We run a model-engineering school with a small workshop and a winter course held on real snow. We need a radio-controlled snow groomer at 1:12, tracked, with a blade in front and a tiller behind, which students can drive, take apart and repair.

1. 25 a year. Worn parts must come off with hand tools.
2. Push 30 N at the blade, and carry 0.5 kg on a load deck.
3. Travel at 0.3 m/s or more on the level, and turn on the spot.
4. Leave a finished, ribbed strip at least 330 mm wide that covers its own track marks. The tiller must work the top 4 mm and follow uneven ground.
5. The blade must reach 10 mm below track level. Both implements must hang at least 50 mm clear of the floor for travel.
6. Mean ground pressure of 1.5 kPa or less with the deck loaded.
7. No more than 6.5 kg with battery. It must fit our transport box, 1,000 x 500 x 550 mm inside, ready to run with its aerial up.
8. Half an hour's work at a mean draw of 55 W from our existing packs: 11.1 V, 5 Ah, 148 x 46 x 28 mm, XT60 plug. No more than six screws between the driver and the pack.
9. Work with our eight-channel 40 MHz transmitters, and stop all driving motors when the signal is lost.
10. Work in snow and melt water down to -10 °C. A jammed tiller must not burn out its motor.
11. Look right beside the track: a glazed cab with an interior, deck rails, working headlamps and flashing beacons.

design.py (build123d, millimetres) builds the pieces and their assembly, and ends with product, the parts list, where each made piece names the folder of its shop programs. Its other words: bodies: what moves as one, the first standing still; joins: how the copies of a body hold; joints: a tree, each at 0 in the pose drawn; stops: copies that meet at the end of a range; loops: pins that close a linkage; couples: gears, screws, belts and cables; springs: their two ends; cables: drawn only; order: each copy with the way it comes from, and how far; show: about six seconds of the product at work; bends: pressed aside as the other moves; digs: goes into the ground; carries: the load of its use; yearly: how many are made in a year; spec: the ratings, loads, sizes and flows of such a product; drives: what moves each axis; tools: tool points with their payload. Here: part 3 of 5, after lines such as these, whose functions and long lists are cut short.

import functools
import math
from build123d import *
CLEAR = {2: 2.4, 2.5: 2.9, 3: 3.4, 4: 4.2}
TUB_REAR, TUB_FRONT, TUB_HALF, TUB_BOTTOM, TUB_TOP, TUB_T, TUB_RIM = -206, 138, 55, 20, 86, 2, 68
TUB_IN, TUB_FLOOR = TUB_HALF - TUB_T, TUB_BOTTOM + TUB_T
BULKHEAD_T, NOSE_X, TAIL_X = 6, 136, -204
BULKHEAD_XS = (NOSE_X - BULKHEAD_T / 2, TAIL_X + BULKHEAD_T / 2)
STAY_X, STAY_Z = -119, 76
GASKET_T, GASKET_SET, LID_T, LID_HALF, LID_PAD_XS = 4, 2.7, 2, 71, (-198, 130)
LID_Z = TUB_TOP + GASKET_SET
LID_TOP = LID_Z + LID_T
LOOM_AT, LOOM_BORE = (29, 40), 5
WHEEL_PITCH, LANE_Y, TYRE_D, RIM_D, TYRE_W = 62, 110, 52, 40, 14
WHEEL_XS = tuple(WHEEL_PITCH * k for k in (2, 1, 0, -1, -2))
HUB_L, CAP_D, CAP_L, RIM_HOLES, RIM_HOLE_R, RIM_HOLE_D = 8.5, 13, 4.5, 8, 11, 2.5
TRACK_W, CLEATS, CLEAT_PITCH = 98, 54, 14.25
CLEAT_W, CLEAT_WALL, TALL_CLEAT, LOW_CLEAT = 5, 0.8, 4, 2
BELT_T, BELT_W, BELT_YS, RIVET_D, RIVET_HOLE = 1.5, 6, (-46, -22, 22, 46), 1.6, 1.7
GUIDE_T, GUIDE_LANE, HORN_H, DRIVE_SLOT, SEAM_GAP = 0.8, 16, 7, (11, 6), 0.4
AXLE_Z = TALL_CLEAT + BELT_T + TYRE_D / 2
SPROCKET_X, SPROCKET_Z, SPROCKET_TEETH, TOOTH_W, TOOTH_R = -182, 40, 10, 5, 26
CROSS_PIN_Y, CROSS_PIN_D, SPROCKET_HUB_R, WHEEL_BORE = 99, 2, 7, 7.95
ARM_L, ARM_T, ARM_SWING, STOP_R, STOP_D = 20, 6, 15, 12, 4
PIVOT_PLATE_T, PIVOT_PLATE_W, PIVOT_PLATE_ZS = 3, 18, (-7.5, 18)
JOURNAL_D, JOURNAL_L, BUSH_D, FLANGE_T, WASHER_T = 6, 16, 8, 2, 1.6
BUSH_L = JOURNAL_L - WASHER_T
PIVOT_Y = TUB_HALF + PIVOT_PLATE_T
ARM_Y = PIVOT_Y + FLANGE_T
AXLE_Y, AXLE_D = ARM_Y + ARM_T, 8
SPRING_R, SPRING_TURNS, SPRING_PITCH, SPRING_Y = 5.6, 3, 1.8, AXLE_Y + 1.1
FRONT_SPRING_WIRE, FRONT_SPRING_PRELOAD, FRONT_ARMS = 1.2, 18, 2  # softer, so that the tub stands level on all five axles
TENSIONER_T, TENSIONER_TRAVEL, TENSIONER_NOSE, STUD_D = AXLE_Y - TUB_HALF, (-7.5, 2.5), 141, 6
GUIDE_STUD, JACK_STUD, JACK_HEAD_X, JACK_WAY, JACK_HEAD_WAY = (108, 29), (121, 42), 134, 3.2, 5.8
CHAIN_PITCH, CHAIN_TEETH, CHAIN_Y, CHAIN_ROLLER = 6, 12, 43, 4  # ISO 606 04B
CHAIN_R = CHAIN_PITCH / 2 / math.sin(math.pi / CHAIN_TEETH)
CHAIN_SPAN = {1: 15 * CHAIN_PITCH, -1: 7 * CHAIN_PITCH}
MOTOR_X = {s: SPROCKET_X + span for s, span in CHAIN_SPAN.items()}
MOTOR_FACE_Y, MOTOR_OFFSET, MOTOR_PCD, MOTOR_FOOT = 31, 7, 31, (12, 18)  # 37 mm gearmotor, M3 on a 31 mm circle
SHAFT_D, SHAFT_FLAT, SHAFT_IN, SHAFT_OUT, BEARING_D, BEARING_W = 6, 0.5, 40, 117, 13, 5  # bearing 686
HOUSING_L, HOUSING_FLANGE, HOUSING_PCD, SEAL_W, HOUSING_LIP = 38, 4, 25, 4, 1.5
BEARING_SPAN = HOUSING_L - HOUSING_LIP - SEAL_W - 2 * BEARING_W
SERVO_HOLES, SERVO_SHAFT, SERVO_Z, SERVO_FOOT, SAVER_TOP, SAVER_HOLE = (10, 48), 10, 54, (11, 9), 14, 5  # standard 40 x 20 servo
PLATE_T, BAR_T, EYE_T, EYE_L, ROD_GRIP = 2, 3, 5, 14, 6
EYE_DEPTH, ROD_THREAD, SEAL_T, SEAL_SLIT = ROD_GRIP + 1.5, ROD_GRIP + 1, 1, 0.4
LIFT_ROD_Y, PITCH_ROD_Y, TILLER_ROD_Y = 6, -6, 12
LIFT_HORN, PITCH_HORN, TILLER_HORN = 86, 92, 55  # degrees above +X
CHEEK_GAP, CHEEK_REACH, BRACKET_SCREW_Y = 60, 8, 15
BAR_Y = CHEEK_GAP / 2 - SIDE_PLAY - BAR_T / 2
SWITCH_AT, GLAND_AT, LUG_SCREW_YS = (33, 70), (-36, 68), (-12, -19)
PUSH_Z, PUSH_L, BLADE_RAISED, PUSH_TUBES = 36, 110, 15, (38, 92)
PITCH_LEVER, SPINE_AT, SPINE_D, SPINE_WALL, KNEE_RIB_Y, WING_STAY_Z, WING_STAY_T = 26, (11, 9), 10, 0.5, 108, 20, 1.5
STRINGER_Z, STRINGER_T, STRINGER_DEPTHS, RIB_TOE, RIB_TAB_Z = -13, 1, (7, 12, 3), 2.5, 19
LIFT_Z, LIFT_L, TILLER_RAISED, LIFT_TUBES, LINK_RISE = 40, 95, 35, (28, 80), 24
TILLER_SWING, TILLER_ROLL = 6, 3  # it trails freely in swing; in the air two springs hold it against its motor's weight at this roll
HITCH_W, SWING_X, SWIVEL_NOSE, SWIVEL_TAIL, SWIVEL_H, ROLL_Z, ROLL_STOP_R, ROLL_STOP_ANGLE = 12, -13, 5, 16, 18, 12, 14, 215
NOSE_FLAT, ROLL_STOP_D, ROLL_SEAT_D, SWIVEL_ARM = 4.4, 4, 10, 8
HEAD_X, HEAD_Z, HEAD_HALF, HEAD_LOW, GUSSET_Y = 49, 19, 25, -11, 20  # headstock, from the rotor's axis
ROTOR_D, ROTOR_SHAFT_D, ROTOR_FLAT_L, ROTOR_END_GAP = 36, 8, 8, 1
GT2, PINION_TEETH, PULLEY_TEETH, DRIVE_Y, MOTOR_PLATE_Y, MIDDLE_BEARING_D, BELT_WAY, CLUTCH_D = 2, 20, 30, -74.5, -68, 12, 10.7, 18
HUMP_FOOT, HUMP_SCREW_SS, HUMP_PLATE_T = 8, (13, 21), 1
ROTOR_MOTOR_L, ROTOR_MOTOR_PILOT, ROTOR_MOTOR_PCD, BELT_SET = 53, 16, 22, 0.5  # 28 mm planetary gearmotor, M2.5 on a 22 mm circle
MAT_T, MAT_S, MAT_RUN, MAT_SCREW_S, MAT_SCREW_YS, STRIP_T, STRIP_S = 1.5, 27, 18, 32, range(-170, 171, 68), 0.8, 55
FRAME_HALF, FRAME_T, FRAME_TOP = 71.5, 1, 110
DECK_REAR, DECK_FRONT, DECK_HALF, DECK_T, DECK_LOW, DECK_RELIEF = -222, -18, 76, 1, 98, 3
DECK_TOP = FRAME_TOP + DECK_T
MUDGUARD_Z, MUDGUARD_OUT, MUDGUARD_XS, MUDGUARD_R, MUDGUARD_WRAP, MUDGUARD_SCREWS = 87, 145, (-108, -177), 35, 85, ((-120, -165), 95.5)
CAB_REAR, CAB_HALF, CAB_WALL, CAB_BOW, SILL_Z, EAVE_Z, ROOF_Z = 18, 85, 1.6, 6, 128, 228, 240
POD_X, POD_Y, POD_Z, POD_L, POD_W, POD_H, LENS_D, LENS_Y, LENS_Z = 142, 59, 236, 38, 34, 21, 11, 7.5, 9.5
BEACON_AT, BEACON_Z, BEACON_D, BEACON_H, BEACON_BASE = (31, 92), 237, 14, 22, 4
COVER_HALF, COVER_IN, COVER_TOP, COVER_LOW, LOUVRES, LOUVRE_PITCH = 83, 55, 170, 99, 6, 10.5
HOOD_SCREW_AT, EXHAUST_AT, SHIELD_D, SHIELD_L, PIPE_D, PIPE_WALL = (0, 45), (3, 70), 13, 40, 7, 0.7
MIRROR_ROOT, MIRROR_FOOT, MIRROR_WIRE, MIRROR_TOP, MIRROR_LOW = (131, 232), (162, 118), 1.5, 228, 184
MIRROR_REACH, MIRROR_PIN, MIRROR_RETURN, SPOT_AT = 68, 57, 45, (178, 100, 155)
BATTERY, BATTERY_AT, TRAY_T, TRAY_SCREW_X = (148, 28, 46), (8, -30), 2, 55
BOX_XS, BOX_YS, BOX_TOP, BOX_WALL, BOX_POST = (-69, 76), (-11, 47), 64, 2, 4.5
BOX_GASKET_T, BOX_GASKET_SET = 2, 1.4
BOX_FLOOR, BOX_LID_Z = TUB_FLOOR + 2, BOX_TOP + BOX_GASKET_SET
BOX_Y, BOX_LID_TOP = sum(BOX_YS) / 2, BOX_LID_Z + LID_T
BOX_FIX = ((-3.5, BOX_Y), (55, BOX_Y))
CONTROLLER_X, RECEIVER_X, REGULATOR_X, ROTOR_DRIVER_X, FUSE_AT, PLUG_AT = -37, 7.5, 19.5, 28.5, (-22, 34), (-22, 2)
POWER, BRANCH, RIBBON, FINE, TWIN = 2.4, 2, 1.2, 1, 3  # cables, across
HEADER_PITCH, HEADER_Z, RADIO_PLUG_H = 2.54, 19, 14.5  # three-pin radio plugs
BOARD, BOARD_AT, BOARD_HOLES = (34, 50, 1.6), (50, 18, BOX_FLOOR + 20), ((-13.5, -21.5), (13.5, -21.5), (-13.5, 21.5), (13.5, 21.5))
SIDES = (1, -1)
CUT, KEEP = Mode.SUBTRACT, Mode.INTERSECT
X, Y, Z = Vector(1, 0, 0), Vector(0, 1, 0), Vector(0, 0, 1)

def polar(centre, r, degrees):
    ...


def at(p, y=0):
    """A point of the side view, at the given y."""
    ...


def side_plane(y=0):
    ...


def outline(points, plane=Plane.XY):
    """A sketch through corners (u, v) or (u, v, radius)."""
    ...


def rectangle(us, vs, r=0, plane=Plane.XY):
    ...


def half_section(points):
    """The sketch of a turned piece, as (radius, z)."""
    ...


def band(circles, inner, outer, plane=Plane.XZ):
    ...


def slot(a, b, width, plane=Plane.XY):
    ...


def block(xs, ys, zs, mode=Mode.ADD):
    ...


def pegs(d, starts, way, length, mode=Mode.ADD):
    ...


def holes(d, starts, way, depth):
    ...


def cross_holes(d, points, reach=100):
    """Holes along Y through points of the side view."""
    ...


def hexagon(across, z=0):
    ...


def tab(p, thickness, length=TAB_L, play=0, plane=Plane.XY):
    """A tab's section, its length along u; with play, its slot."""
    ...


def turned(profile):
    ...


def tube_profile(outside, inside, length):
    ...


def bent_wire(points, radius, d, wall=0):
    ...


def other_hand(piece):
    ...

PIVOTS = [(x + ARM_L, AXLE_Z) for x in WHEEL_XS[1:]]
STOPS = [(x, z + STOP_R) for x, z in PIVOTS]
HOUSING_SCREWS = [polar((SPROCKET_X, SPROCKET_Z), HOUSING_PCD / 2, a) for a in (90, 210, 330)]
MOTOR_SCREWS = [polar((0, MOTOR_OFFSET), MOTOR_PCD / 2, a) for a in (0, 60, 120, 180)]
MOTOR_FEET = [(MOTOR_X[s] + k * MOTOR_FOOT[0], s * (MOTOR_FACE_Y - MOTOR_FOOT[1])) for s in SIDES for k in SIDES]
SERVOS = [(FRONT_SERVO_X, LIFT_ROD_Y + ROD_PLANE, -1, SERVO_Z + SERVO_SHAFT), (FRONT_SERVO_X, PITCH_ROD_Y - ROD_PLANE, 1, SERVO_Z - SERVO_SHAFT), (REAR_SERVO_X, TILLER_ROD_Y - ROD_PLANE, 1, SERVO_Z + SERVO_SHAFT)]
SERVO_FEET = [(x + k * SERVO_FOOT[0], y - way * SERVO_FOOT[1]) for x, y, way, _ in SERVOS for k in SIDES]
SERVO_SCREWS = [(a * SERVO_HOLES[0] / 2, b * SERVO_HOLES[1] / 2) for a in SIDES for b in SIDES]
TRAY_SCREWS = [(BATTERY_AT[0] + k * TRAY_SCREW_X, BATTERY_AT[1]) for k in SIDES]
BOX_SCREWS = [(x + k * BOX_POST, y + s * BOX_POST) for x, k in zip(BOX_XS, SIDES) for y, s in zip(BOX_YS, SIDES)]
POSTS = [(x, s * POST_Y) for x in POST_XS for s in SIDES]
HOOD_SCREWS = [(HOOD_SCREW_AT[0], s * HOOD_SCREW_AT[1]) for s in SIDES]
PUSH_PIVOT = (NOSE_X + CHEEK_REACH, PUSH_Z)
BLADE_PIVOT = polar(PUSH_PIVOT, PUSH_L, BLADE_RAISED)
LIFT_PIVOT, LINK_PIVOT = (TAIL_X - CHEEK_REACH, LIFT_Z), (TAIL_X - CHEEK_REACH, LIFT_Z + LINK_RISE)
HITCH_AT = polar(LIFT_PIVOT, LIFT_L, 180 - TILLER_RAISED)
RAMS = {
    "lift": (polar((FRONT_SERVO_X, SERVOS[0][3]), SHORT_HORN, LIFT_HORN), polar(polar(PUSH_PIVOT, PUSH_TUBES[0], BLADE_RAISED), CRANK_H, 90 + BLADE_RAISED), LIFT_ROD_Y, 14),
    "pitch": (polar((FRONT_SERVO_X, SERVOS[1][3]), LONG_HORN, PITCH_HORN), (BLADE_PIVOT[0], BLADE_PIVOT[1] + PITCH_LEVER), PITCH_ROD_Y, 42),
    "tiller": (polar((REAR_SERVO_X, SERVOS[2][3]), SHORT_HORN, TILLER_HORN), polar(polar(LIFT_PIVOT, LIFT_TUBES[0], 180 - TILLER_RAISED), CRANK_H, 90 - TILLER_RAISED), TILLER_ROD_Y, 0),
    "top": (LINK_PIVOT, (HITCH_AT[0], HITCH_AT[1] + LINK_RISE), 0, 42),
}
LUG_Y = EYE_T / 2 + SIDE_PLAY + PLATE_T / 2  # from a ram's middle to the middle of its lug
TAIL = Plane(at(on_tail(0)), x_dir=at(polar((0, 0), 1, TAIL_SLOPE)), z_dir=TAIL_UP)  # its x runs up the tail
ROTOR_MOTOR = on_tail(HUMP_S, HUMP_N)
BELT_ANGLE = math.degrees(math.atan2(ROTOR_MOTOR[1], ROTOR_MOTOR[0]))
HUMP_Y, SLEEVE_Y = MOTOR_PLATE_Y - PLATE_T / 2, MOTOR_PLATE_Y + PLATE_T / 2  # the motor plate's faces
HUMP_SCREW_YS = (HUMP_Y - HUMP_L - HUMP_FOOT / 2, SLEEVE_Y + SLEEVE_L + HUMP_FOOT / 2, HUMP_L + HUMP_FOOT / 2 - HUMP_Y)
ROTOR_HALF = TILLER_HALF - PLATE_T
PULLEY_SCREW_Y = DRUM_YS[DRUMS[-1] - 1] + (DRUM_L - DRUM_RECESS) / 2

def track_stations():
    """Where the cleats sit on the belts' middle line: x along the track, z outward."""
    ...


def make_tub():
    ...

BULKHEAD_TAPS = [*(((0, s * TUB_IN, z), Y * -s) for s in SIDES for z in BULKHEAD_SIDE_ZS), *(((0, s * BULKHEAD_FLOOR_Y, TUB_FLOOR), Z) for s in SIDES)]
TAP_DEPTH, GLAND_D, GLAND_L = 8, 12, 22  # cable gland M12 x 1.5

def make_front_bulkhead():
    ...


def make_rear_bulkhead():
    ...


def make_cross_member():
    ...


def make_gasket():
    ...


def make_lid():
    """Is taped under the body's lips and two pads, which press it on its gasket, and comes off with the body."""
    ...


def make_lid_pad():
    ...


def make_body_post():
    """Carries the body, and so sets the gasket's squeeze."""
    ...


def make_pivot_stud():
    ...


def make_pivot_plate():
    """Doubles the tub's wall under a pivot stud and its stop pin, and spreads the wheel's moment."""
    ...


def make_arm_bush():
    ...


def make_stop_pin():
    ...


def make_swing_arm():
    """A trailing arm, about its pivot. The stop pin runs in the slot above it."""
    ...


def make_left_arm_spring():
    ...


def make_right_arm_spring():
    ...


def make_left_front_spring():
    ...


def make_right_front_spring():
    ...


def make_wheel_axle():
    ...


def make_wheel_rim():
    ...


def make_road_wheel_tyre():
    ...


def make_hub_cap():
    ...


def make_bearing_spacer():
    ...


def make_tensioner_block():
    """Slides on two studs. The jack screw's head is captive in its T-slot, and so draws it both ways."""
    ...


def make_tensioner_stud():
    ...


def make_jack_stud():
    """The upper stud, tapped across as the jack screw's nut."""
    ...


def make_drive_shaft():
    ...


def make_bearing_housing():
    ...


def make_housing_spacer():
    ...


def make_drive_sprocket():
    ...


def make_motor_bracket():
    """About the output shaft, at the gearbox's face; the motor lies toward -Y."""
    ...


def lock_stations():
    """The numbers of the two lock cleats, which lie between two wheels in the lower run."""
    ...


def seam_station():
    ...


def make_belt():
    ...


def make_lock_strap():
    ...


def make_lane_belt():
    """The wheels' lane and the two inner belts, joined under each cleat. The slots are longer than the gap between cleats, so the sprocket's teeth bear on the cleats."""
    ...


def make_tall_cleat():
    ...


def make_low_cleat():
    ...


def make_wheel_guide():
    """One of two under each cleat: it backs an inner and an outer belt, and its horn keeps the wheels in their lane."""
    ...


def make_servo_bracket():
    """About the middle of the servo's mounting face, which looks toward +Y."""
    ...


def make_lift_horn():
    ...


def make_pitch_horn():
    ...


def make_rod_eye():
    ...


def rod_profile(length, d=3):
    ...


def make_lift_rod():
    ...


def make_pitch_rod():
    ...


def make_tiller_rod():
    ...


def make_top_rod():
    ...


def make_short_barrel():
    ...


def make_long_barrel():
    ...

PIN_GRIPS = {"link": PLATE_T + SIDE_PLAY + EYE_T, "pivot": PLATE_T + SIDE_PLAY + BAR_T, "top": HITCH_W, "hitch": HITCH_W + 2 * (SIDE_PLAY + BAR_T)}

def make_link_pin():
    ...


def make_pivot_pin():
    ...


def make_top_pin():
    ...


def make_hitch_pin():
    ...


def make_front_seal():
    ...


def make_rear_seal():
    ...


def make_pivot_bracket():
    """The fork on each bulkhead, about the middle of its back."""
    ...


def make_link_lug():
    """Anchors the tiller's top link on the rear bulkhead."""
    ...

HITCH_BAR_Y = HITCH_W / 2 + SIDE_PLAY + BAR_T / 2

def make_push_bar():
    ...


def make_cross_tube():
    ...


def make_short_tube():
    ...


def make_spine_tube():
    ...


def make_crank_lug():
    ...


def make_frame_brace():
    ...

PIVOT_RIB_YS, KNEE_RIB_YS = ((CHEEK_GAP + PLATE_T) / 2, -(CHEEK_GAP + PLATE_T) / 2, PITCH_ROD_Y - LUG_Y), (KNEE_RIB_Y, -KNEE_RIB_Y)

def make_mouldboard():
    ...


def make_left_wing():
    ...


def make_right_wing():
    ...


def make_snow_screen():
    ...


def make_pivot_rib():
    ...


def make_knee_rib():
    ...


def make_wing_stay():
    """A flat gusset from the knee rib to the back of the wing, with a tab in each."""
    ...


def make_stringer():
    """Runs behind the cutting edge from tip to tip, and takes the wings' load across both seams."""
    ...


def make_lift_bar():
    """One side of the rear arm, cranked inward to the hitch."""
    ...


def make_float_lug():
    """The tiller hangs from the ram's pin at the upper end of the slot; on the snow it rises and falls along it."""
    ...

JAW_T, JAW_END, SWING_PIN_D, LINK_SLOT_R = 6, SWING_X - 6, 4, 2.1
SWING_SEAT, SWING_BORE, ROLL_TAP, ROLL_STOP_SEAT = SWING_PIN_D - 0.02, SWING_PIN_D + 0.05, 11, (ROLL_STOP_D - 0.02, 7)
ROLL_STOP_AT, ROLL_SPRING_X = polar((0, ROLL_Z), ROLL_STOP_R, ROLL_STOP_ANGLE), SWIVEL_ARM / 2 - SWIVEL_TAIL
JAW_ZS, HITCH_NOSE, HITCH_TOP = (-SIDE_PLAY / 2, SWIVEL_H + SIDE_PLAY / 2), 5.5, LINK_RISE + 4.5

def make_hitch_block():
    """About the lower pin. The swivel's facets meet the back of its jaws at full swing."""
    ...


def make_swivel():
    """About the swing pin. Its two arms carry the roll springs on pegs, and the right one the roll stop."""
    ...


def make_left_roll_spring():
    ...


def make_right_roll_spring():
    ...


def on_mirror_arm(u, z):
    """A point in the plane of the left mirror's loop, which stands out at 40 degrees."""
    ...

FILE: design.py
MIRROR_PATH = [(MIRROR_ROOT[0], CAB_HALF - 5, MIRROR_ROOT[1]), on_mirror_arm(0, MIRROR_ROOT[1]), on_mirror_arm(MIRROR_REACH, MIRROR_TOP), on_mirror_arm(MIRROR_REACH, MIRROR_LOW), on_mirror_arm(MIRROR_RETURN, MIRROR_LOW),
               (*SPOT_AT[:2], SPOT_AT[2] + 9), (*SPOT_AT[:2], MIRROR_FOOT[1] + 12), (MIRROR_FOOT[0], CAB_HALF + 8, MIRROR_FOOT[1]), (MIRROR_FOOT[0], CAB_HALF - 5, MIRROR_FOOT[1])]
MIRROR_BEND = 2.5
MIRROR_PIN_L = MIRROR_ROOT[1] + (MIRROR_TOP - MIRROR_ROOT[1]) * MIRROR_PIN / MIRROR_REACH - MIRROR_LOW - MIRROR_WIRE - 0.05


@functools.cache
def make_left_mirror_arm():
    return bent_wire(MIRROR_PATH, MIRROR_BEND, MIRROR_WIRE)


def make_right_mirror_arm():
    return other_hand(make_left_mirror_arm())


def make_mirror_pin():
    return turned(rod_profile(MIRROR_PIN_L, MIRROR_WIRE))


def make_mirror_head():
    """Its glass looks toward -X; the slot behind the glass takes the pin."""
    with BuildPart() as part:
        extrude(outline([(-2.5, -7), (3, -7, 3), (3, 7, 3), (-2.5, 7)]), 15, both=True)
        extrude(rectangle((-7, 7), (-15, 15), 2.5, Plane.YZ), 5, both=True, mode=KEEP)
        block((-3, -1.5), (-5.7, 5.7), (-13.2, 13.2), CUT)
        extrude(slot((0, 0), (-4, 0), MIRROR_WIRE + 0.1), 16, both=True, mode=CUT)
    return part.part


def make_spot_lamp():
    """Sits on the front of the mirror arm's upright."""
    with BuildPart() as part:
        revolve(outline([(-1, 0), (-1, 3), (3, 4.8), (11, 4.8), (11, 3.8), (9, 2), (6, 2), (6, 1.6), (2, 1.6), (2, 0)]), Axis.X)
        extrude(slot((0, 0), (-3, 0), MIRROR_WIRE + 0.1), 6, both=True, mode=CUT)
        holes(2, [(4, 0, 0)], -Z, 6)
    return part.part


# ---------------------------------------------------------------- engine cover

def cover_section(inset, low, y):
    return outline([(CAB_REAR - 0.3, low), (CAB_REAR - 0.3, COVER_TOP - inset), (DECK_FRONT + inset, COVER_TOP - inset, 9 - inset), (DECK_FRONT + inset, low)], side_plane(y))


def make_engine_hood():
    """The dark middle of the cover, which also backs the louvres."""
    half = COVER_HALF - 6
    with BuildPart() as part:
        extrude(cover_section(2, FRAME_TOP, 0), half, both=True)
        extrude(outline([(CAB_REAR - 1.6, FRAME_TOP), (CAB_REAR - 1.6, COVER_TOP - 3.5), (DECK_FRONT + 3.3, COVER_TOP - 3.5, 5.5), (DECK_FRONT + 3.3, FRAME_TOP)], Plane.XZ), half - 1.5, both=True, mode=CUT)
        for x, y in HOOD_SCREWS:
            block((x - 4, CAB_REAR - 1), (y - 4, y + 4), (FRAME_TOP, FRAME_TOP + 11))
        holes(2.2, [(*p, FRAME_TOP) for p in HOOD_SCREWS], Z, 9.5)
        holes(8.1, [(*EXHAUST_AT, COVER_TOP)], -Z, 5)
    return part.part


def louvre_panel(s, exhaust):
    with BuildPart() as part:
        extrude(cover_section(0, COVER_LOW, s * COVER_IN), COVER_HALF - COVER_IN, dir=Y * s)
        fillet([e for e in part.edges() if abs(e.center().Y - s * COVER_HALF) < 1e-6 and e.center().Z > COVER_LOW + 1 and e.center().X < CAB_REAR - 1], 3)
        extrude(cover_section(2, COVER_LOW, 0), COVER_HALF - 6, dir=Y * s, mode=CUT)
        block((DECK_FRONT - 1, 0), (0, s * (COVER_HALF - 6)), (COVER_LOW, DECK_TOP + 0.5), CUT)
        slots = [rectangle((DECK_FRONT + 4, CAB_REAR - 6), (z - 3, z + 3), 2, side_plane(s * COVER_HALF)) for z in (COVER_TOP - 9 - k * LOUVRE_PITCH for k in range(LOUVRES))]
        extrude(slots, 8, dir=Y * -s, mode=CUT)
        if exhaust:
            holes(8.1, [(*EXHAUST_AT, COVER_TOP)], -Z, 3)
    return part.part


def make_left_louvre():
    return louvre_panel(1, True)


def make_right_louvre():
    return louvre_panel(-1, False)


SHIELD_RINGS = [5 + 5 * k for k in range(7)]
EXHAUST_SHIELD = [(0, -4), (4, -4), (4, 0), (SHIELD_D / 2, 0), *((SHIELD_D / 2 - deep, z + dz) for z in SHIELD_RINGS for deep, dz in ((0, -0.5), (0.5, -0.5), (0.5, 0.5), (0, 0.5))),
                  (SHIELD_D / 2, SHIELD_L - 1.5), (5, SHIELD_L), (PIPE_D / 2 + 0.05, SHIELD_L), (PIPE_D / 2 + 0.05, SHIELD_L - 10), (0, SHIELD_L - 10)]
PIPE_PATH, PIPE_BEND = [(0, 0, 0), (0, 0, 26), at(polar((0, 26), 19, 125))], 16


def make_exhaust_shield():
    """A dummy, like its pipe: nothing here gets warm."""
    return turned(EXHAUST_SHIELD)


def make_exhaust_pipe():
    return bent_wire(PIPE_PATH, PIPE_BEND, PIPE_D, PIPE_WALL)


# ---------------------------------------------------------------- battery tray, electronics box and light board

TRAY_FLOOR, STRAP_W, STRAP_T = 6, 16, 1


def make_battery_tray():
    x, y = BATTERY[0] / 2 + 1, BATTERY[1] / 2 + 0.5
    with BuildPart() as part:
        extrude(rectangle((-x - TRAY_T, x + TRAY_T), (-y - TRAY_T, y + TRAY_T), 2), 22)
        block((-x, x), (-y, y), (TRAY_FLOOR, 22), CUT)
        for k in SIDES:
            block((k * 14, k * (TRAY_SCREW_X - 7)), (2 - y, y - 2), (0, TRAY_FLOOR - 2), CUT)
        block((-STRAP_W / 2 - 1, STRAP_W / 2 + 1), (-30, 30), (0, 2), CUT)
        for s in SIDES:
            block((-STRAP_W / 2 - 1, STRAP_W / 2 + 1), (s * (y - 0.5), s * 30), (0, 22), CUT)
        holes(4, [(k * TRAY_SCREW_X, 0, 0) for k in SIDES], Z, TRAY_FLOOR)
    return part.part


TERMINALS = [(CONTROLLER_X - 24, BOX_Y + 5 * (k - 2.5)) for k in range(6)]  # left motor, supply, right motor

# Where each lead leaves the box, in a notch of the rim that the gasket closes: x, y and its diameter.
NOTCHES = {"rotor": (BOX_XS[0], 2, TWIN), "tiller": (BOX_XS[0], 35, RIBBON), "lift": (BOX_XS[1], BOX_Y, RIBBON), "pitch": (BOX_XS[1], 14, RIBBON)} | {k: (BOX_XS[0], y, POWER) for k, (_, y) in enumerate(TERMINALS)}
LOOM_SOCKET, BODY_PLUG = (BOARD_AT[0], BOARD_AT[1] + 15), (24, 6)


def make_electronics_box():
    (x0, x1), (y0, y1) = BOX_XS, BOX_YS
    with BuildPart() as part:
        extrude(rectangle(BOX_XS, BOX_YS, 3, Plane.XY.offset(TUB_FLOOR)), BOX_TOP - TUB_FLOOR)
        extrude(rectangle((x0 + BOX_WALL, x1 - BOX_WALL), (y0 + BOX_WALL, y1 - BOX_WALL), 1, Plane.XY.offset(BOX_FLOOR)), BOX_TOP, mode=CUT)
        extrude([tab(p, 2 * BOX_POST - 2, 2 * BOX_POST - 2, plane=Plane.XY.offset(BOX_TOP)) for p in BOX_SCREWS], 10, dir=-Z)
        pegs(5, [(*p, BOX_TOP) for p in BOX_SCREWS], Z, BOX_GASKET_SET)  # these set the gasket's squeeze
        holes(2.2, [(*p, BOX_LID_Z) for p in BOX_SCREWS], -Z, 10)
        for x, y, d in NOTCHES.values():
            extrude(slot((y, BOX_TOP - d / 2), (y, BOX_TOP + d), d + 0.2, Plane.YZ.offset(x)), BOX_WALL, both=True, mode=CUT)
        pegs(8, [(*p, TUB_FLOOR) for p in BOX_FIX], Z, 5)
        holes(4, [(*p, TUB_FLOOR) for p in BOX_FIX], Z, 5)
        feet = [(BOARD_AT[0] + x, BOARD_AT[1] + y, BOARD_AT[2]) for x, y in BOARD_HOLES]
        pegs(5.5, feet, -Z, BOARD_AT[2] - BOX_FLOOR)
        holes(1.7, feet, -Z, 6)
    return part.part


def box_sheet(t, screw_way):
    with BuildPart() as part:
        extrude(rectangle(BOX_XS, BOX_YS, 3), t)
        holes(screw_way, BOX_SCREWS, Z, t)
        extrude(tab(LOOM_SOCKET, *BODY_PLUG[::-1], 0.2), t, mode=CUT)
    return part.part


def make_box_gasket():
    return box_sheet(BOX_GASKET_T, 5.2)


def make_box_lid():
    return box_sheet(LID_T, CLEAR[3])


def make_light_board():
    with BuildPart() as part:
        extrude(rectangle((-BOARD[0] / 2, BOARD[0] / 2), (-BOARD[1] / 2, BOARD[1] / 2)), BOARD[2])
        holes(CLEAR[2], BOARD_HOLES, Z, BOARD[2])
    return part.part


# ---------------------------------------------------------------- standard parts

HEADS = {"ISO7380": {2.5: (4.7, 1.4, 1.5), 3: (5.7, 1.65, 2)}, "ISO7045": {2: (4, 1.6, 1.4)}, "TAPPING": {2.2: (4.2, 1.83, 1.5), 2.9: (5.5, 2.41, 2)}}
SOCKET_HEADS = {1.6: (3, 1.5), 3: (5.5, 2.5)}  # ISO 4762
NUTS = {1.6: (3.2, 1.3), 2: (4, 1.6), 3: (5.5, 2.4), 4: (7, 3.2), 12: (14, 2)}


@functools.cache
def make_screw(kind, d, length):
    across, high, key = HEADS[kind][d]
    tip = (0.1 * d, 0.8 * d) if kind == "TAPPING" else (0.38 * d, 0.12 * d)
    with BuildPart() as part:
        revolve(half_section([(0, -length), (tip[0], -length), (d / 2, tip[1] - length), (d / 2, 0), (across / 2, 0), (across / 2, 0.3 * high), (0.4 * across, 0.7 * high), (0.24 * across, high), (0, high)]), Axis.Z)
        extrude(hexagon(key * 0.9, high), 0.6 * high, dir=-Z, mode=CUT)
    return part.part


def make_socket_screw(d, length):
    across, key = SOCKET_HEADS[d]
    with BuildPart() as part:
        revolve(half_section([(0, -length), (0.38 * d, -length), (d / 2, 0.12 * d - length), (d / 2, 0), (across / 2, 0), (across / 2, d), (0, d)]), Axis.Z)
        extrude(hexagon(key, d), d / 2, dir=-Z, mode=CUT)
    return part.part


def make_set_screw(d, length):
    with BuildPart() as part:
        revolve(half_section([(0, -length), (0.38 * d, -length), (d / 2, 0.12 * d - length), (d / 2, 0), (0, 0)]), Axis.Z)
        extrude(hexagon(d / 2), d / 2, dir=-Z, mode=CUT)
    return part.part


@functools.cache
def make_nut(d):
    across, high = NUTS[d]
    with BuildPart() as part:
        extrude(hexagon(across), high)
        holes(d, [(0, 0, 0)], Z, high)
    return part.part


def make_clinch_nut():
    return turned([(1.5, -0.9), (2.1, -0.9), (2.1, 0), (3.15, 0), (3.15, 1.5), (1.5, 1.5)])


def make_insert():
    return turned([(1.5, -4), (2, -4), (2, 0), (1.5, 0)])


def make_clip(groove, outside, thick):
    with BuildPart() as part:
        revolve(half_section(tube_profile(outside, groove, thick)), Axis.Z)
        block((0, outside), (-0.42 * groove, 0.42 * groove), (0, thick), CUT)
    return part.part


def make_rivet(grip):
    r, head, high = RIVET_D / 2, 1.4, 0.96
    return turned([(0, high), (0.7, high - 0.15), (head, 0), (r, 0), (r, -grip), (head, -grip), (0.7, 0.15 - grip - high), (0, -grip - high)])


def make_dowel(d, length):
    return turned([(0, 0), (d / 2 - 0.2, 0), (d / 2, 0.2), (d / 2, length - 0.2), (d / 2 - 0.2, length), (0, length)])


def make_ring(outside, inside, width):
    return turned(tube_profile(outside, inside, width))


def make_flanged_ring():
    """The outer ring of an MF84 bearing, 4 x 8 x 3, with its two recessed seals."""
    return turned([(2.65, 0.25), (3.4, 0.25), (3.4, 0), (4.6, 0), (4.6, 0.6), (4, 0.6), (4, 3), (3.4, 3), (3.4, 2.75), (2.65, 2.75)])


def make_middle_bearing_ring():
    """The outer ring of an MF128 bearing, 8 x 12 x 3.5, with its two recessed seals; z = 0 is under the flange."""
    r = MIDDLE_BEARING_D / 2
    return turned([(4.65, -0.6), (5.4, -0.6), (5.4, -0.8), (6.8, -0.8), (6.8, 0), (r, 0), (r, 2.7), (5.4, 2.7), (5.4, 2.5), (4.65, 2.5)])


def make_shaft_bearing_ring():
    """The outer ring of a 686 bearing, with its two recessed seals."""
    return turned([(4.15, 0.2), (5.4, 0.2), (5.4, 0), (BEARING_D / 2, 0), (BEARING_D / 2, BEARING_W), (5.4, BEARING_W), (5.4, BEARING_W - 0.2), (4.15, BEARING_W - 0.2)])


def make_led(d):
    top = {3: 5.16, 5: 8.6}[d]
    with BuildPart() as part:
        revolve(half_section([(0, 0), (d / 2 + 0.4, 0), (d / 2 + 0.4, 1), (d / 2, 1), (d / 2, top, d / 2 - 0.1), (0, top)]), Axis.Z)
        for s in SIDES:
            block((s * 1, s * 1.5), (-0.25, 0.25), (-4, 0))
    return part.part


def make_cable_gland():
    """Seals and grips the tiller's cable."""
    r = GLAND_D / 2
    with BuildPart() as part:
        revolve(half_section([(3.3, -8), (r, -8), (r, 5.5), (8.35, 5.5), (8.35, 16), (8, 17.1), (r, GLAND_L), (TWIN / 2, GLAND_L), (TWIN / 2, 8), (3.3, 8)]), Axis.Z)
        extrude(hexagon(15), 3.5)
        holes(6.6, [(0, 0, 0)], Z, 3.5)
    return part.part


def make_grommet(wall):
    return turned([(LOOM_BORE / 2, -1.5), (5.5, -1.5), (5.5, 0), (4, 0), (4, wall), (5.5, wall), (5.5, wall + 1.5), (LOOM_BORE / 2, wall + 1.5)])


# ---------------------------------------------------------------- bought units

GEARMOTOR_HOLES = [(z, x) for x, z in MOTOR_SCREWS]
CHAINWHEEL_SCREW = 5


def make_gearmotor():
    with BuildPart() as part:
        pegs(37, [(MOTOR_OFFSET, 0, 0)], -Z, 24)
        pegs(35, [(MOTOR_OFFSET, 0, -24)], -Z, 42)
        pegs(12, [(MOTOR_OFFSET, 0, -66)], -Z, 3)
        pegs(12, [(0, 0, 0)], Z, 5)
        for s in SIDES:
            block((MOTOR_OFFSET + 10, MOTOR_OFFSET + 13), (s * 8, s * 8.5), (-70, -66))
        holes(SHAFT_D + 0.04, [(0, 0, 5)], -Z, 15)
        holes(3, [(*p, 0) for p in GEARMOTOR_HOLES], -Z, 5)
    return part.part


def make_gearmotor_shaft():
    with BuildPart() as part:
        pegs(SHAFT_D, [(0, 0, -10)], Z, 31)
        block((SHAFT_D / 2 - SHAFT_FLAT, SHAFT_D), (-SHAFT_D, SHAFT_D), (6, 21), CUT)
    return part.part


def make_chainwheel():
    with BuildPart() as part:
        pegs(2 * CHAIN_R + 2.4, [(0, 0, -1.3)], Z, 2.6)
        pegs(16, [(0, 0, 1.3)], Z, 7.4)
        holes(CHAIN_ROLLER + 0.4, [(*polar((0, 0), CHAIN_R, 360 * k / CHAIN_TEETH), -2) for k in range(CHAIN_TEETH)], Z, 4)
        holes(SHAFT_D, [(0, 0, -2)], Z, 12)
        holes(3, [(0, 0, CHAINWHEEL_SCREW)], X, 9)
    return part.part


def make_chain(span):
    wheels, step = [(span, 0, CHAIN_R), (0, 0, CHAIN_R)], 360 // CHAIN_TEETH
    rollers = [polar((x, 0), CHAIN_R, a + k) for x, a in ((span, -90), (0, 90)) for k in range(0, 181, step)] + [(x, s * CHAIN_R) for x in range(CHAIN_PITCH, span, CHAIN_PITCH) for s in SIDES]
    with BuildPart() as part:
        extrude([band(wheels, -2.4, 2.4, side_plane(y)) for y in (-2.8, 1.5)], 1.3, dir=Y)
        pegs(CHAIN_ROLLER, [at(p, -1.5) for p in rollers], Y, 3)
    return part.part


def make_servo():
    with BuildPart() as part:
        extrude(rectangle((-10, 10), (-20, 20), 1, side_plane(-26)), 35, dir=Y)
        extrude(rectangle((-9, 9), (-27, 27), 1, Plane.XZ), 2.5, dir=Y)
        cross_holes(4, SERVO_SCREWS, 3)
        holes(6.04, [(0, 0, -SERVO_SHAFT)], Y, 9)
    return part.part


def make_servo_saver():
    with BuildPart() as part:
        pegs(6, [(0, 0, 0)], Y, 10)
        pegs(17, [(0, 9.3, 0)], Y, SAVER_TOP - 9.3)
        holes(2, [(k * SAVER_HOLE, SAVER_TOP, 0) for k in SIDES], -Y, 4)
    return part.part


def make_rotor_motor():
    """About its face, with the shaft toward -Y and the screws above and below it."""
    with BuildPart() as part:
        pegs(28, [(0, 0, 0)], Y, 20)
        pegs(27.7, [(0, 20, 0)], Y, ROTOR_MOTOR_L - 20)
        pegs(ROTOR_MOTOR_PILOT, [(0, 0, 0)], -Y, PLATE_T)
        pegs(12, [(0, ROTOR_MOTOR_L, 0)], Y, 3)  # brush cap, with the terminals
        holes(SHAFT_D + 0.04, [(0, -PLATE_T, 0)], Y, 12)
        holes(2.5, [(0, 0, k * ROTOR_MOTOR_PCD / 2) for k in SIDES], Y, 4)
    return part.part


def make_rotor_motor_shaft():
    with BuildPart() as part:
        pegs(SHAFT_D, [(0, 10, 0)], -Y, 29)
        block((SHAFT_D / 2 - SHAFT_FLAT, SHAFT_D), (-19, -7), (-SHAFT_D, SHAFT_D), CUT)
    return part.part


PINION_R, PULLEY_R = (teeth * GT2 / math.tau for teeth in (PINION_TEETH, PULLEY_TEETH))
PINION_SCREW_Y = -8


def timing_pulley(r, flange, hub, length, bore, screw_y):
    """For a 6 mm belt, about its middle; the hub is toward -Y and its set screw toward +X."""
    with BuildPart() as part:
        pegs(2 * r - 1, [(0, -3.5, 0)], Y, 7)
        pegs(flange, [(0, -4.2, 0), (0, 3.5, 0)], Y, 0.7)
        pegs(hub, [(0, -4.2, 0)], -Y, length)
        cross_holes(bore, [(0, 0)])
        holes(3, [(0, screw_y, 0)], X, hub)
    return part.part


def make_pinion():
    return timing_pulley(PINION_R, 16, 16, 7.6, SHAFT_D, PINION_SCREW_Y)


def make_clutch_pulley():
    return timing_pulley(PULLEY_R, 22, CLUTCH_D, 16, ROTOR_SHAFT_D, PULLEY_SCREW_Y - DRIVE_Y)


def make_rotor_belt():
    with BuildPart() as part:
        extrude(band([(0, 0, PULLEY_R), (*ROTOR_MOTOR, PINION_R)], -0.5, 0.5), 3, both=True)
    return part.part


def make_case(length, width, height, r=1.5):
    with BuildPart() as part:
        extrude(rectangle((-length / 2, length / 2), (-width / 2, width / 2), r), height)
    return part.part


def make_track_controller():
    """Two boards on a metal base, with screw terminals at one end."""
    with BuildPart() as part:
        block((-29, 29), (-22, 22), (0, 4))
        for z in (8, 17):
            block((-29 + 11 * (z > 10), 27), (-20, 20), (z, z + 1.6))
        block((-14, 24), (-18, -14), (4, 17))
        block((-14, 24), (14, 18), (4, 17))
        block((-29, -19), (-18, 18), (9.6, 21))
        block((0, 12), (-6, 6), (18.6, 20))
        block((21, 27), (-8, 8), (18.6, 23))
    return part.part


RECEIVER_WAYS, SERVO_SOCKETS = {"left": -3, "right": -2, "pitch": -1, "lift": 0, "tiller": 1, "rotor": 3}, {"pitch": -3, "lift": 0, "tiller": 3}


def header_pins(rows, z):
    return [(HEADER_PITCH * i, HEADER_PITCH * j, z) for i in (-1, 0, 1) for j in rows]


def make_receiver():
    with BuildPart() as part:
        extrude(rectangle((-6.5, 6.5), (-22, 22), 1.5), HEADER_Z + 6)
        block((-4, 4), (-13, 13), (HEADER_Z, HEADER_Z + 6), CUT)
        pegs(0.64, header_pins(range(-4, 5), HEADER_Z), Z, 5)
    return part.part


def make_regulator():
    with BuildPart() as part:
        extrude(rectangle((-4.5, 4.5), (-24, 24), 1.5), HEADER_Z)
        pegs(0.64, header_pins(SERVO_SOCKETS.values(), HEADER_Z), Z, 5)
    return part.part


def make_radio_plug():
    with BuildPart() as part:
        block((-3.8, 3.8), (-1.2, 1.2), (0, RADIO_PLUG_H))
        holes(0.62, header_pins([0], 0), Z, 6)
    return part.part


def make_body_plug():
    """Socket and plug together; the socket's flange lies on the box's lid at z = 0."""
    with BuildPart() as part:
        extrude(tab((0, 0), *BODY_PLUG[::-1], plane=Plane.XY.offset(-6)), 16)
        extrude(tab((0, 0), *BODY_PLUG[::-1], 4), 1.5)
    return part.part


def make_strap():
    y, top = BATTERY[1] / 2, TRAY_FLOOR + BATTERY[2]
    with BuildPart() as part:
        extrude(rectangle((-y - STRAP_T, y + STRAP_T), (2 - STRAP_T, top + STRAP_T), STRAP_T, Plane.YZ), STRAP_W / 2, both=True)
        extrude(rectangle((-y, y), (2, top), 0, Plane.YZ), STRAP_W, both=True, mode=CUT)
    return part.part


TIE_X, TIE_Y, SWITCH_TAG = LIFT_TUBES[1] - 8, -HITCH_BAR_Y - (BAR_T + TWIN) / 2, 25


def make_cable_tie():
    """Round the rear arm's right bar and the tiller's cable."""
    inner, outer = BAR_T / 2 - HITCH_BAR_Y, TIE_Y - TWIN / 2
    with BuildPart() as part:
        extrude(rectangle((outer - 1, inner + 1), (-7, 7), 1, Plane.YZ), 1.25, both=True)
        extrude(rectangle((outer, inner), (-6, 6), 0, Plane.YZ), 2, both=True, mode=CUT)
        block((-2.2, 2.2), (outer, outer + 4.4), (6.5, 9.5))
    return part.part


def make_main_switch():
    """Its shoulder bears on the panel at z = 0."""
    with BuildPart() as part:
        block((-14.5, 14.5), (-7.5, 7.5), (-18, 0))
        for s in SIDES:
            block((s * 6, s * 6.8), (-3, 3), (-SWITCH_TAG, -18))
        pegs(12, [(0, 0, 0)], Z, 10)
        pegs(4.5, [(0, 0, 9)], (0, 0.25, 1), 14)
    return part.part


# ---------------------------------------------------------------- assembly

def facing(p, way, x_dir=None):
    return Plane(Vector(p), z_dir=way, x_dir=x_dir).location


def outboard(s, p, y, x_dir=X):
    """At a point of the side view on side s, with z pointing away from the middle."""
    return facing(at(p, s * y), Y * s, x_dir)


def inboard(s, p, y):
    return facing(at(p, s * y), Y * -s, -Z)


def leaning(p, y, degrees):
    return Pos(at(p, y)) * Rot(0, -degrees, 0)


def ram_place(ram):
    a, b, y, _ = RAMS[ram]
    return leaning(a, y, math.degrees(math.atan2(b[1] - a[1], b[0] - a[0])))


PUSH = leaning(PUSH_PIVOT, 0, BLADE_RAISED)
BLADE = Pos(at(BLADE_PIVOT))
LIFT = leaning(LIFT_PIVOT, 0, 180 - TILLER_RAISED)
HITCH = Pos(at(HITCH_AT))
SWIVEL = HITCH * Pos(SWING_X, 0, 0) * Rot(0, 0, TILLER_SWING)
ROLL_AT = (-SWIVEL_TAIL - FLANGE_T, 0, ROLL_Z)
TILLER = SWIVEL * Pos(ROLL_AT) * Rot(TILLER_ROLL, 0, 0) * Pos(-HEAD_X, 0, -HEAD_Z)
HOOD_TAIL = TILLER * TAIL.location
HUMP_MOTOR = TILLER * leaning(ROTOR_MOTOR, SLEEVE_Y, BELT_ANGLE)
LOCKS = lock_stations()
RIVETED = [k for k in range(CLEATS) if k not in LOCKS]
CLEAT_GRIP = CLEAT_WALL + BELT_T + GUIDE_T
RADIO_PLUGS = [(x, BOX_Y + HEADER_PITCH * j, BOX_FLOOR + HEADER_Z) for x, rows in ((RECEIVER_X, RECEIVER_WAYS), (REGULATOR_X, SERVO_SOCKETS)) for j in rows.values()]
ALONG_X = Rot(0, 90, 0)

if __name__ == "__main__":
    wheels = [(s, (x, AXLE_Z)) for s in SIDES for x in WHEEL_XS[::-s]]
    rims = [outboard(s, p, LANE_Y - TYRE_W / 2) for s, p in wheels]
    wheel_bearings = [place * seat for place in rims for seat in (Pos(0, 0, -0.6), Pos(0, 0, HUB_L + 0.6) * Rot(180, 0, 0))]
    pivots = [(s, p) for s in SIDES for p in PIVOTS]
    stops = [(s, p) for s in SIDES for p in STOPS]
    studs = [(s, p) for s in SIDES for p in (GUIDE_STUD, JACK_STUD)]
    sprocket = (SPROCKET_X, SPROCKET_Z)
    drive_bearings = [outboard(s, sprocket, TUB_HALF + y) for s in SIDES for y in (0, BEARING_W + BEARING_SPAN)]
    chainwheels = [outboard(s, (x, SPROCKET_Z), CHAIN_Y, -X) for s in SIDES for x in (SPROCKET_X, MOTOR_X[s])]
    stations = [Pos(0, s * LANE_Y, 0) * plane.location for s in SIDES for plane in track_stations()]
    riveted, locked = ([stations[k + track] * Pos(0, 0, BELT_T / 2 + CLEAT_WALL) for track in (0, CLEATS) for k in numbers] for numbers in (RIVETED, LOCKS))
    servo_brackets = [Pos(x, y, SERVO_Z) * Rot(0, 0, 90 - 90 * way) for x, y, way, _ in SERVOS]
    horns = [leaning((x, z), y, angle) * Rot(90 - 90 * way, 0, 0) for (x, y, way, z), angle in zip(SERVOS, (LIFT_HORN, PITCH_HORN, TILLER_HORN))]
    forks = [Pos(NOSE_X, 0, PUSH_Z), Pos(TAIL_X, 0, LIFT_Z) * Rot(0, 0, 180)]
    ram_ends = {ram: ram_place(ram) * Pos(math.dist(a, b), 0, 0) * Rot(0, 180, 0) for ram, (a, b, _, _) in RAMS.items()}
    rod_starts = {ram: ram_place(ram) * Pos(EYE_L - ROD_GRIP, 0, 0) * ALONG_X for ram in RAMS}
    link_pins = [facing(at(RAMS[ram][end], RAMS[ram][2] - sign * (LUG_Y + PLATE_T / 2)), Y * sign, -Z) for ram, sign, ends in (("lift", -1, (0, 1)), ("pitch", 1, (0, 1)), ("tiller", 1, (0, 1)), ("top", 1, (0,))) for end in ends]
    pivot_pins = [inboard(s, p, CHEEK_GAP / 2 + PLATE_T) for p in (PUSH_PIVOT, BLADE_PIVOT, LIFT_PIVOT) for s in SIDES]
    top_pin, hitch_pin = inboard(1, RAMS["top"][1], PIN_GRIPS["top"] / 2), inboard(1, HITCH_AT, PIN_GRIPS["hitch"] / 2)
    pin_clips = [place * Pos(0, 0, PIN_GRIPS[kind] + 0.18) for kind, places in (("link", link_pins), ("pivot", pivot_pins), ("top", [top_pin]), ("hitch", [hitch_pin])) for place in places]
    pivot_studs = [*(outboard(s, p, PIVOT_Y) for s, p in pivots), SWIVEL * facing((-SWIVEL_TAIL, 0, ROLL_Z), -X, -Z)]
    caps = [TILLER * outboard(s, (0, 0), ROTOR_HALF) for s in SIDES]
    middle_bearing = TILLER * facing((0, SLEEVE_Y, 0), -Y)
    pinion, pulley = HUMP_MOTOR * Pos(0, DRIVE_Y - SLEEVE_Y, 0), TILLER * leaning((0, 0), DRIVE_Y, -90)
    hump_screws = [HOOD_TAIL * Pos(-s, y, 0) for y in HUMP_SCREW_YS for s in HUMP_SCREW_SS]
    mat_screws = [HOOD_TAIL * Pos(-MAT_SCREW_S, y, 0) for y in MAT_SCREW_YS]
    guard_screws = [(s, (x, MUDGUARD_SCREWS[1])) for s in SIDES for x in MUDGUARD_SCREWS[0]]
    reflectors = [facing((POD_X - 5, s * POD_Y + k * LENS_Y, POD_Z + LENS_Z), X) for s in SIDES for k in SIDES]
    beacons = [Pos(BEACON_AT[0], s * BEACON_AT[1], BEACON_Z) for s in SIDES]
    pin_x, pin_y, _ = on_mirror_arm(MIRROR_PIN, 0)
    mirrors = [Pos(pin_x, s * pin_y, (MIRROR_TOP + MIRROR_LOW) / 2) * Rot(0, 0, -25 * s) for s in SIDES]
    spots = [Pos(SPOT_AT[0], s * SPOT_AT[1], SPOT_AT[2]) for s in SIDES]
    tray = Pos(*BATTERY_AT, TUB_FLOOR)
    clinch_nuts = [*(inboard(s, p, TUB_IN) for s in SIDES for p in HOUSING_SCREWS), *(facing((*p, TUB_TOP - TUB_T), -Z) for p in POSTS), *(Pos(*p, TUB_FLOOR + TUB_T) for p in MOTOR_FEET + SERVO_FEET)]

    def each(piece, places):
        return [place * piece for place in places]

    assembly = Compound(children=[
        Pos() * make_tub(),  # Tub-1
        Pos(BULKHEAD_XS[0], 0, 0) * make_front_bulkhead(),  # Front bulkhead-1
        Pos(BULKHEAD_XS[1], 0, 0) * make_rear_bulkhead(),  # Rear bulkhead-1
        *each(make_screw("ISO7380", 3, 8), (facing(Vector(p) + X * x - way * TUB_T, -way) for x in BULKHEAD_XS for p, way in BULKHEAD_TAPS)),  # Bulkhead screw
        facing((STAY_X, -TUB_IN, STAY_Z), Y) * make_cross_member(),  # Cross member-1
        *each(make_screw("ISO7380", 3, 8), (outboard(s, (STAY_X, STAY_Z), TUB_HALF) for s in SIDES)),  # Cross member screw
        *each(make_clinch_nut(), clinch_nuts),  # Clinch nut
        Pos(0, 0, TUB_TOP) * make_gasket(),  # Gasket-1
        Pos(0, 0, LID_Z) * make_lid(),  # Lid-1
        Pos(*LOOM_AT, LID_Z) * make_grommet(LID_T),  # Lid grommet-1
        *each(make_lid_pad(), (Pos(x, 0, LID_TOP) for x in LID_PAD_XS)),  # Lid pad
        *each(make_body_post(), (Pos(*p, TUB_TOP) for p in POSTS)),  # Body post

        *each(make_pivot_plate(), (Pos(at(p, s * (TUB_HALF + PIVOT_PLATE_T / 2))) for s, p in pivots)),  # Pivot plate
        *each(make_pivot_stud(), pivot_studs),  # Pivot stud
        *each(make_nut(4), (inboard(s, p, TUB_IN) for s, p in pivots)),  # Pivot nut
        *each(make_ring(12, 6.4, WASHER_T), (place * Pos(0, 0, FLANGE_T + BUSH_L + 0.15) for place in pivot_studs)),  # Stud washer
        *each(make_clip(4, 9, 0.7), (place * Pos(0, 0, FLANGE_T + JOURNAL_L + 0.32) for place in pivot_studs)),  # Stud clip
        *each(make_stop_pin(), (outboard(s, p, PIVOT_Y) for s, p in stops)),  # Stop pin
        *each(make_nut(3), (inboard(s, p, TUB_IN) for s, p in stops)),  # Stop nut
        *each(make_swing_arm(), (Pos(at(p, s * (ARM_Y + ARM_T / 2))) for s, p in pivots)),  # Swing arm
        *each(make_arm_bush(), (outboard(s, p, ARM_Y) for s, p in pivots)),  # Arm bush
        *each(make_left_front_spring(), (outboard(1, p, SPRING_Y) for p in PIVOTS[:FRONT_ARMS])),  # Left front spring
        *each(make_right_front_spring(), (outboard(-1, p, SPRING_Y) for p in PIVOTS[:FRONT_ARMS])),  # Right front spring
        *each(make_left_arm_spring(), (outboard(1, p, SPRING_Y) for p in PIVOTS[FRONT_ARMS:])),  # Left arm spring
        *each(make_right_arm_spring(), (outboard(-1, p, SPRING_Y) for p in PIVOTS[FRONT_ARMS:])),  # Right arm spring
        *each(make_tensioner_block(), (Pos(0, s * (TUB_HALF + TENSIONER_T / 2) - TENSIONER_T / 2, 0) for s in SIDES)),  # Tensioner block
        *each(make_tensioner_stud(), (outboard(s, GUIDE_STUD, TUB_HALF) for s in SIDES)),  # Tensioner stud
        *each(make_jack_stud(), (outboard(s, JACK_STUD, TUB_HALF) for s in SIDES)),  # Jack stud
        *each(make_nut(4), (inboard(s, p, TUB_IN) for s, p in studs)),  # Tensioner nut
        *each(make_socket_screw(3, 16), (facing((JACK_HEAD_X + JACK_WAY - 3, s * (TUB_HALF + TENSIONER_T / 2), JACK_STUD[1]), X) for s in SIDES)),  # Jack screw
        *each(make_wheel_axle(), (outboard(s, p, AXLE_Y) for s, p in wheels)),  # Wheel axle
        *each(make_ring(5.2, 4, 3), wheel_bearings),  # Wheel bearing inner
        *each(make_flanged_ring(), wheel_bearings),  # Wheel bearing outer
        *each(make_bearing_spacer(), (place * Pos(0, 0, 2.4) for place in rims)),  # Bearing spacer
        *each(make_wheel_rim(), rims),  # Wheel rim
        *each(make_road_wheel_tyre(), rims),  # Road wheel tyre
        *each(make_nut(3), (place * Pos(0, 0, HUB_L + 0.6) for place in rims)),  # Axle nut
        *each(make_hub_cap(), (place * Pos(0, 0, HUB_L) for place in rims)),  # Hub cap

        *each(make_bearing_housing(), (outboard(s, sprocket, TUB_HALF, Z) for s in SIDES)),  # Bearing housing
        *each(make_screw("ISO7380", 3, 8), (outboard(s, p, TUB_HALF + HOUSING_FLANGE) for s in SIDES for p in HOUSING_SCREWS)),  # Housing screw
        *each(make_ring(BEARING_D, SHAFT_D, SEAL_W), (outboard(s, sprocket, TUB_HALF + 2 * BEARING_W + BEARING_SPAN) for s in SIDES)),  # Shaft seal
        *each(make_housing_spacer(), (outboard(s, sprocket, TUB_HALF + BEARING_W) for s in SIDES)),  # Housing spacer
        *each(make_ring(8.2, SHAFT_D, BEARING_W), drive_bearings + caps),  # Shaft bearing inner
        *each(make_shaft_bearing_ring(), drive_bearings + caps),  # Shaft bearing outer
        *each(make_drive_shaft(), (outboard(s, sprocket, SHAFT_IN, -X) for s in SIDES)),  # Drive shaft
        *each(make_drive_sprocket(), (outboard(s, sprocket, LANE_Y, -X) for s in SIDES)),  # Drive sprocket
        *each(make_dowel(CROSS_PIN_D, 2 * SPROCKET_HUB_R), (facing((SPROCKET_X - SPROCKET_HUB_R, s * CROSS_PIN_Y, SPROCKET_Z), X) for s in SIDES)),  # Cross pin
        *each(make_motor_bracket(), (Pos(MOTOR_X[s], s * MOTOR_FACE_Y, SPROCKET_Z) * Rot(0, 0, 90 - 90 * s) for s in SIDES)),  # Motor bracket
        *each(make_gearmotor(), (outboard(s, (MOTOR_X[s], SPROCKET_Z), MOTOR_FACE_Y, Z) for s in SIDES)),  # Gearmotor
        *each(make_gearmotor_shaft(), (outboard(s, (MOTOR_X[s], SPROCKET_Z), MOTOR_FACE_Y, -X) for s in SIDES)),  # Gearmotor shaft
        *each(make_screw("ISO7380", 3, 6), (outboard(s, (MOTOR_X[s] + x, SPROCKET_Z + z), MOTOR_FACE_Y + TUB_T) for s in SIDES for x, z in MOTOR_SCREWS)),  # Motor screw
        *each(make_screw("ISO7380", 3, 6), (facing((*p, TUB_BOTTOM), -Z) for p in (*MOTOR_FEET, *SERVO_FEET, *TRAY_SCREWS, *BOX_FIX))),  # Floor screw
        *each(make_chainwheel(), chainwheels),  # Chainwheel
        *each(make_set_screw(3, 4), (*(place * facing((6.5, 0, CHAINWHEEL_SCREW), X) for place in chainwheels), pulley * facing((7.5, PULLEY_SCREW_Y - DRIVE_Y, 0), X), pinion * facing((6.5, PINION_SCREW_Y, 0), X))),  # Set screw
        Pos(at(sprocket, CHAIN_Y)) * make_chain(CHAIN_SPAN[1]),  # Left chain-1
        Pos(at(sprocket, -CHAIN_Y)) * make_chain(CHAIN_SPAN[-1]),  # Right chain-1

        *each(make_lane_belt(), (Pos(0, s * LANE_Y, 0) for s in SIDES)),  # Lane belt
        *each(make_belt(), (Pos(0, s * LANE_Y + y, 0) for s in SIDES for y in BELT_YS[::3])),  # Belt

        *each(make_tall_cleat(), (place * Pos(0, 0, BELT_T / 2) for place in stations[::2])),  # Tall cleat
        *each(make_low_cleat(), (place * Pos(0, 0, BELT_T / 2) for place in stations[1::2])),  # Low cleat
        *each(make_lock_strap(), (Pos(0, s * LANE_Y, 0) * seam_station().location * Pos(0, y, -BELT_T / 2) for s in SIDES for y in BELT_YS)),  # Lock strap
        *each(make_wheel_guide(), (place * Pos(0, 0, -BELT_T / 2 - BELT_T * (k % CLEATS in LOCKS)) * Rot(0, 0, turn) for k, place in enumerate(stations) for turn in (0, 180))),  # Wheel guide
        *each(make_rivet(CLEAT_GRIP), (place * Pos(0, y, 0) for place in riveted for y in BELT_YS[1:3])),  # Guide rivet
        *each(make_rivet(CLEAT_GRIP), (place * Pos(0, y, 0) for place in riveted for y in BELT_YS[::3])),  # Belt rivet
        *each(make_socket_screw(1.6, 6), (place * Pos(0, y, 0) for place in locked for y in BELT_YS)),  # Lock screw
        *each(make_nut(1.6), (place * facing((0, y, -CLEAT_GRIP - BELT_T), -Z) for place in locked for y in BELT_YS)),  # Lock nut

        *each(make_servo_bracket(), servo_brackets),  # Servo bracket
        *each(make_servo(), (place * Rot(0, 180 * (z > SERVO_Z), 0) for place, (_, _, _, z) in zip(servo_brackets, SERVOS))),  # Servo
        *each(make_screw("ISO7380", 3, 8), (place * facing(at(p, 2.5), Y) for place in servo_brackets for p in SERVO_SCREWS)),  # Servo screw
        *each(make_nut(3), (place * facing(at(p, -TUB_T), -Y, X) for place in servo_brackets for p in SERVO_SCREWS)),  # Servo nut
        *each(make_servo_saver(), horns),  # Servo saver
        *each(make_lift_horn(), (place * Pos(0, SAVER_TOP + PLATE_T / 2, 0) for place in horns[::2])),  # Lift horn
        horns[1] * Pos(0, SAVER_TOP + PLATE_T / 2, 0) * make_pitch_horn(),  # Pitch horn-1
        *each(make_screw("ISO7045", 2, 5), (place * facing((k * SAVER_HOLE, SAVER_TOP + PLATE_T, 0), Y) for place in horns for k in SIDES)),  # Horn screw
        *each(make_rod_eye(), (place for ram in RAMS for place in (ram_place(ram), ram_ends[ram]))),  # Rod eye
        rod_starts["lift"] * make_lift_rod(),  # Lift rod-1
        rod_starts["pitch"] * make_pitch_rod(),  # Pitch rod-1
        rod_starts["tiller"] * make_tiller_rod(),  # Tiller rod-1
        rod_starts["top"] * make_top_rod(),  # Top rod-1
        ram_ends["lift"] * Pos(EYE_L, 0, 0) * ALONG_X * make_short_barrel(),  # Short barrel-1
        *each(make_long_barrel(), (ram_ends[ram] * Pos(EYE_L, 0, 0) * ALONG_X for ram in ("pitch", "top"))),  # Long barrel
        *each(make_link_pin(), link_pins),  # Link pin
        *each(make_pivot_pin(), pivot_pins),  # Pivot pin
        top_pin * make_top_pin(),  # Top pin-1
        hitch_pin * make_hitch_pin(),  # Hitch pin-1
        *each(make_clip(2.3, 6, 0.6), pin_clips),  # Pin clip
        Pos(NOSE_X, 0, 0) * make_front_seal(),  # Front seal-1
        Pos(TAIL_X - SEAL_T, 0, 0) * make_rear_seal(),  # Rear seal-1
        *each(make_pivot_bracket(), forks),  # Pivot bracket
        Pos(TAIL_X, 0, LINK_PIVOT[1]) * make_link_lug(),  # Link lug-1
        *each(make_screw("ISO7380", 3, 8), (*(place * facing((PLATE_T, s * BRACKET_SCREW_Y, 0), X) for place in forks for s in SIDES), *(facing((TAIL_X - PLATE_T, y, LINK_PIVOT[1]), -X) for y in LUG_SCREW_YS))),  # Bracket screw

        *each(make_push_bar(), (PUSH * Pos(0, s * BAR_Y, 0) for s in SIDES)),  # Push bar
        *each(make_cross_tube(), (*(PUSH * Pos(x, 0, 0) for x in PUSH_TUBES), LIFT * Pos(LIFT_TUBES[0], 0, 0))),  # Cross tube
        PUSH * Pos(PUSH_TUBES[0], LIFT_ROD_Y + LUG_Y, 0) * make_crank_lug(),  # Crank lug-1
        PUSH * make_frame_brace(),  # Frame brace-1
        BLADE * make_mouldboard(),  # Mouldboard-1
        BLADE * make_left_wing(),  # Left wing-1
        BLADE * make_right_wing(),  # Right wing-1
        BLADE * make_snow_screen(),  # Snow screen-1
        *each(make_pivot_rib(), (BLADE * Pos(0, y, 0) for y in PIVOT_RIB_YS)),  # Pivot rib
        *each(make_knee_rib(), (BLADE * Pos(0, y, 0) for y in KNEE_RIB_YS)),  # Knee rib
        BLADE * Pos(at(SPINE_AT)) * make_spine_tube(),  # Spine tube-1
        *each(make_wing_stay(), (BLADE * Pos(0, 0, WING_STAY_Z) * Rot(90 - 90 * s, 0, 0) for s in SIDES)),  # Wing stay
        BLADE * Pos(0, 0, STRINGER_Z) * make_stringer(),  # Stringer-1

        *each(make_lift_bar(), (LIFT * Rot(turn, 0, 0) for turn in (0, 180))),  # Lift bar
        LIFT * Pos(LIFT_TUBES[1], 0, 0) * make_short_tube(),  # Short tube-1
        LIFT * Pos(LIFT_TUBES[0], TILLER_ROD_Y - LUG_Y, 0) * Rot(0, 180, 0) * make_float_lug(),  # Float lug-1
        LIFT * Pos(TIE_X, 0, 0) * make_cable_tie(),  # Cable tie-1
        HITCH * make_hitch_block(),  # Hitch block-1
        HITCH * Pos(SWING_X, 0, HITCH_TOP - 32.5) * make_dowel(SWING_PIN_D, 32),  # Swing pin-1
        SWIVEL * make_swivel(),  # Swivel-1
        SWIVEL * facing((ROLL_STOP_SEAT[1] - SWIVEL_TAIL, *ROLL_STOP_AT), -X) * make_dowel(ROLL_STOP_D, 12),  # Roll stop-1
        *each(make_dowel(ROLL_STOP_D, 12), (SWIVEL * Pos(ROLL_SPRING_X, s * GUSSET_Y, 0) for s in SIDES)),  # Spring peg
        SWIVEL * Pos(ROLL_SPRING_X, GUSSET_Y, SWIVEL_ARM) * make_left_roll_spring(),  # Left roll spring-1
        SWIVEL * Pos(ROLL_SPRING_X, -GUSSET_Y, SWIVEL_ARM) * make_right_roll_spring(),  # Right roll spring-1
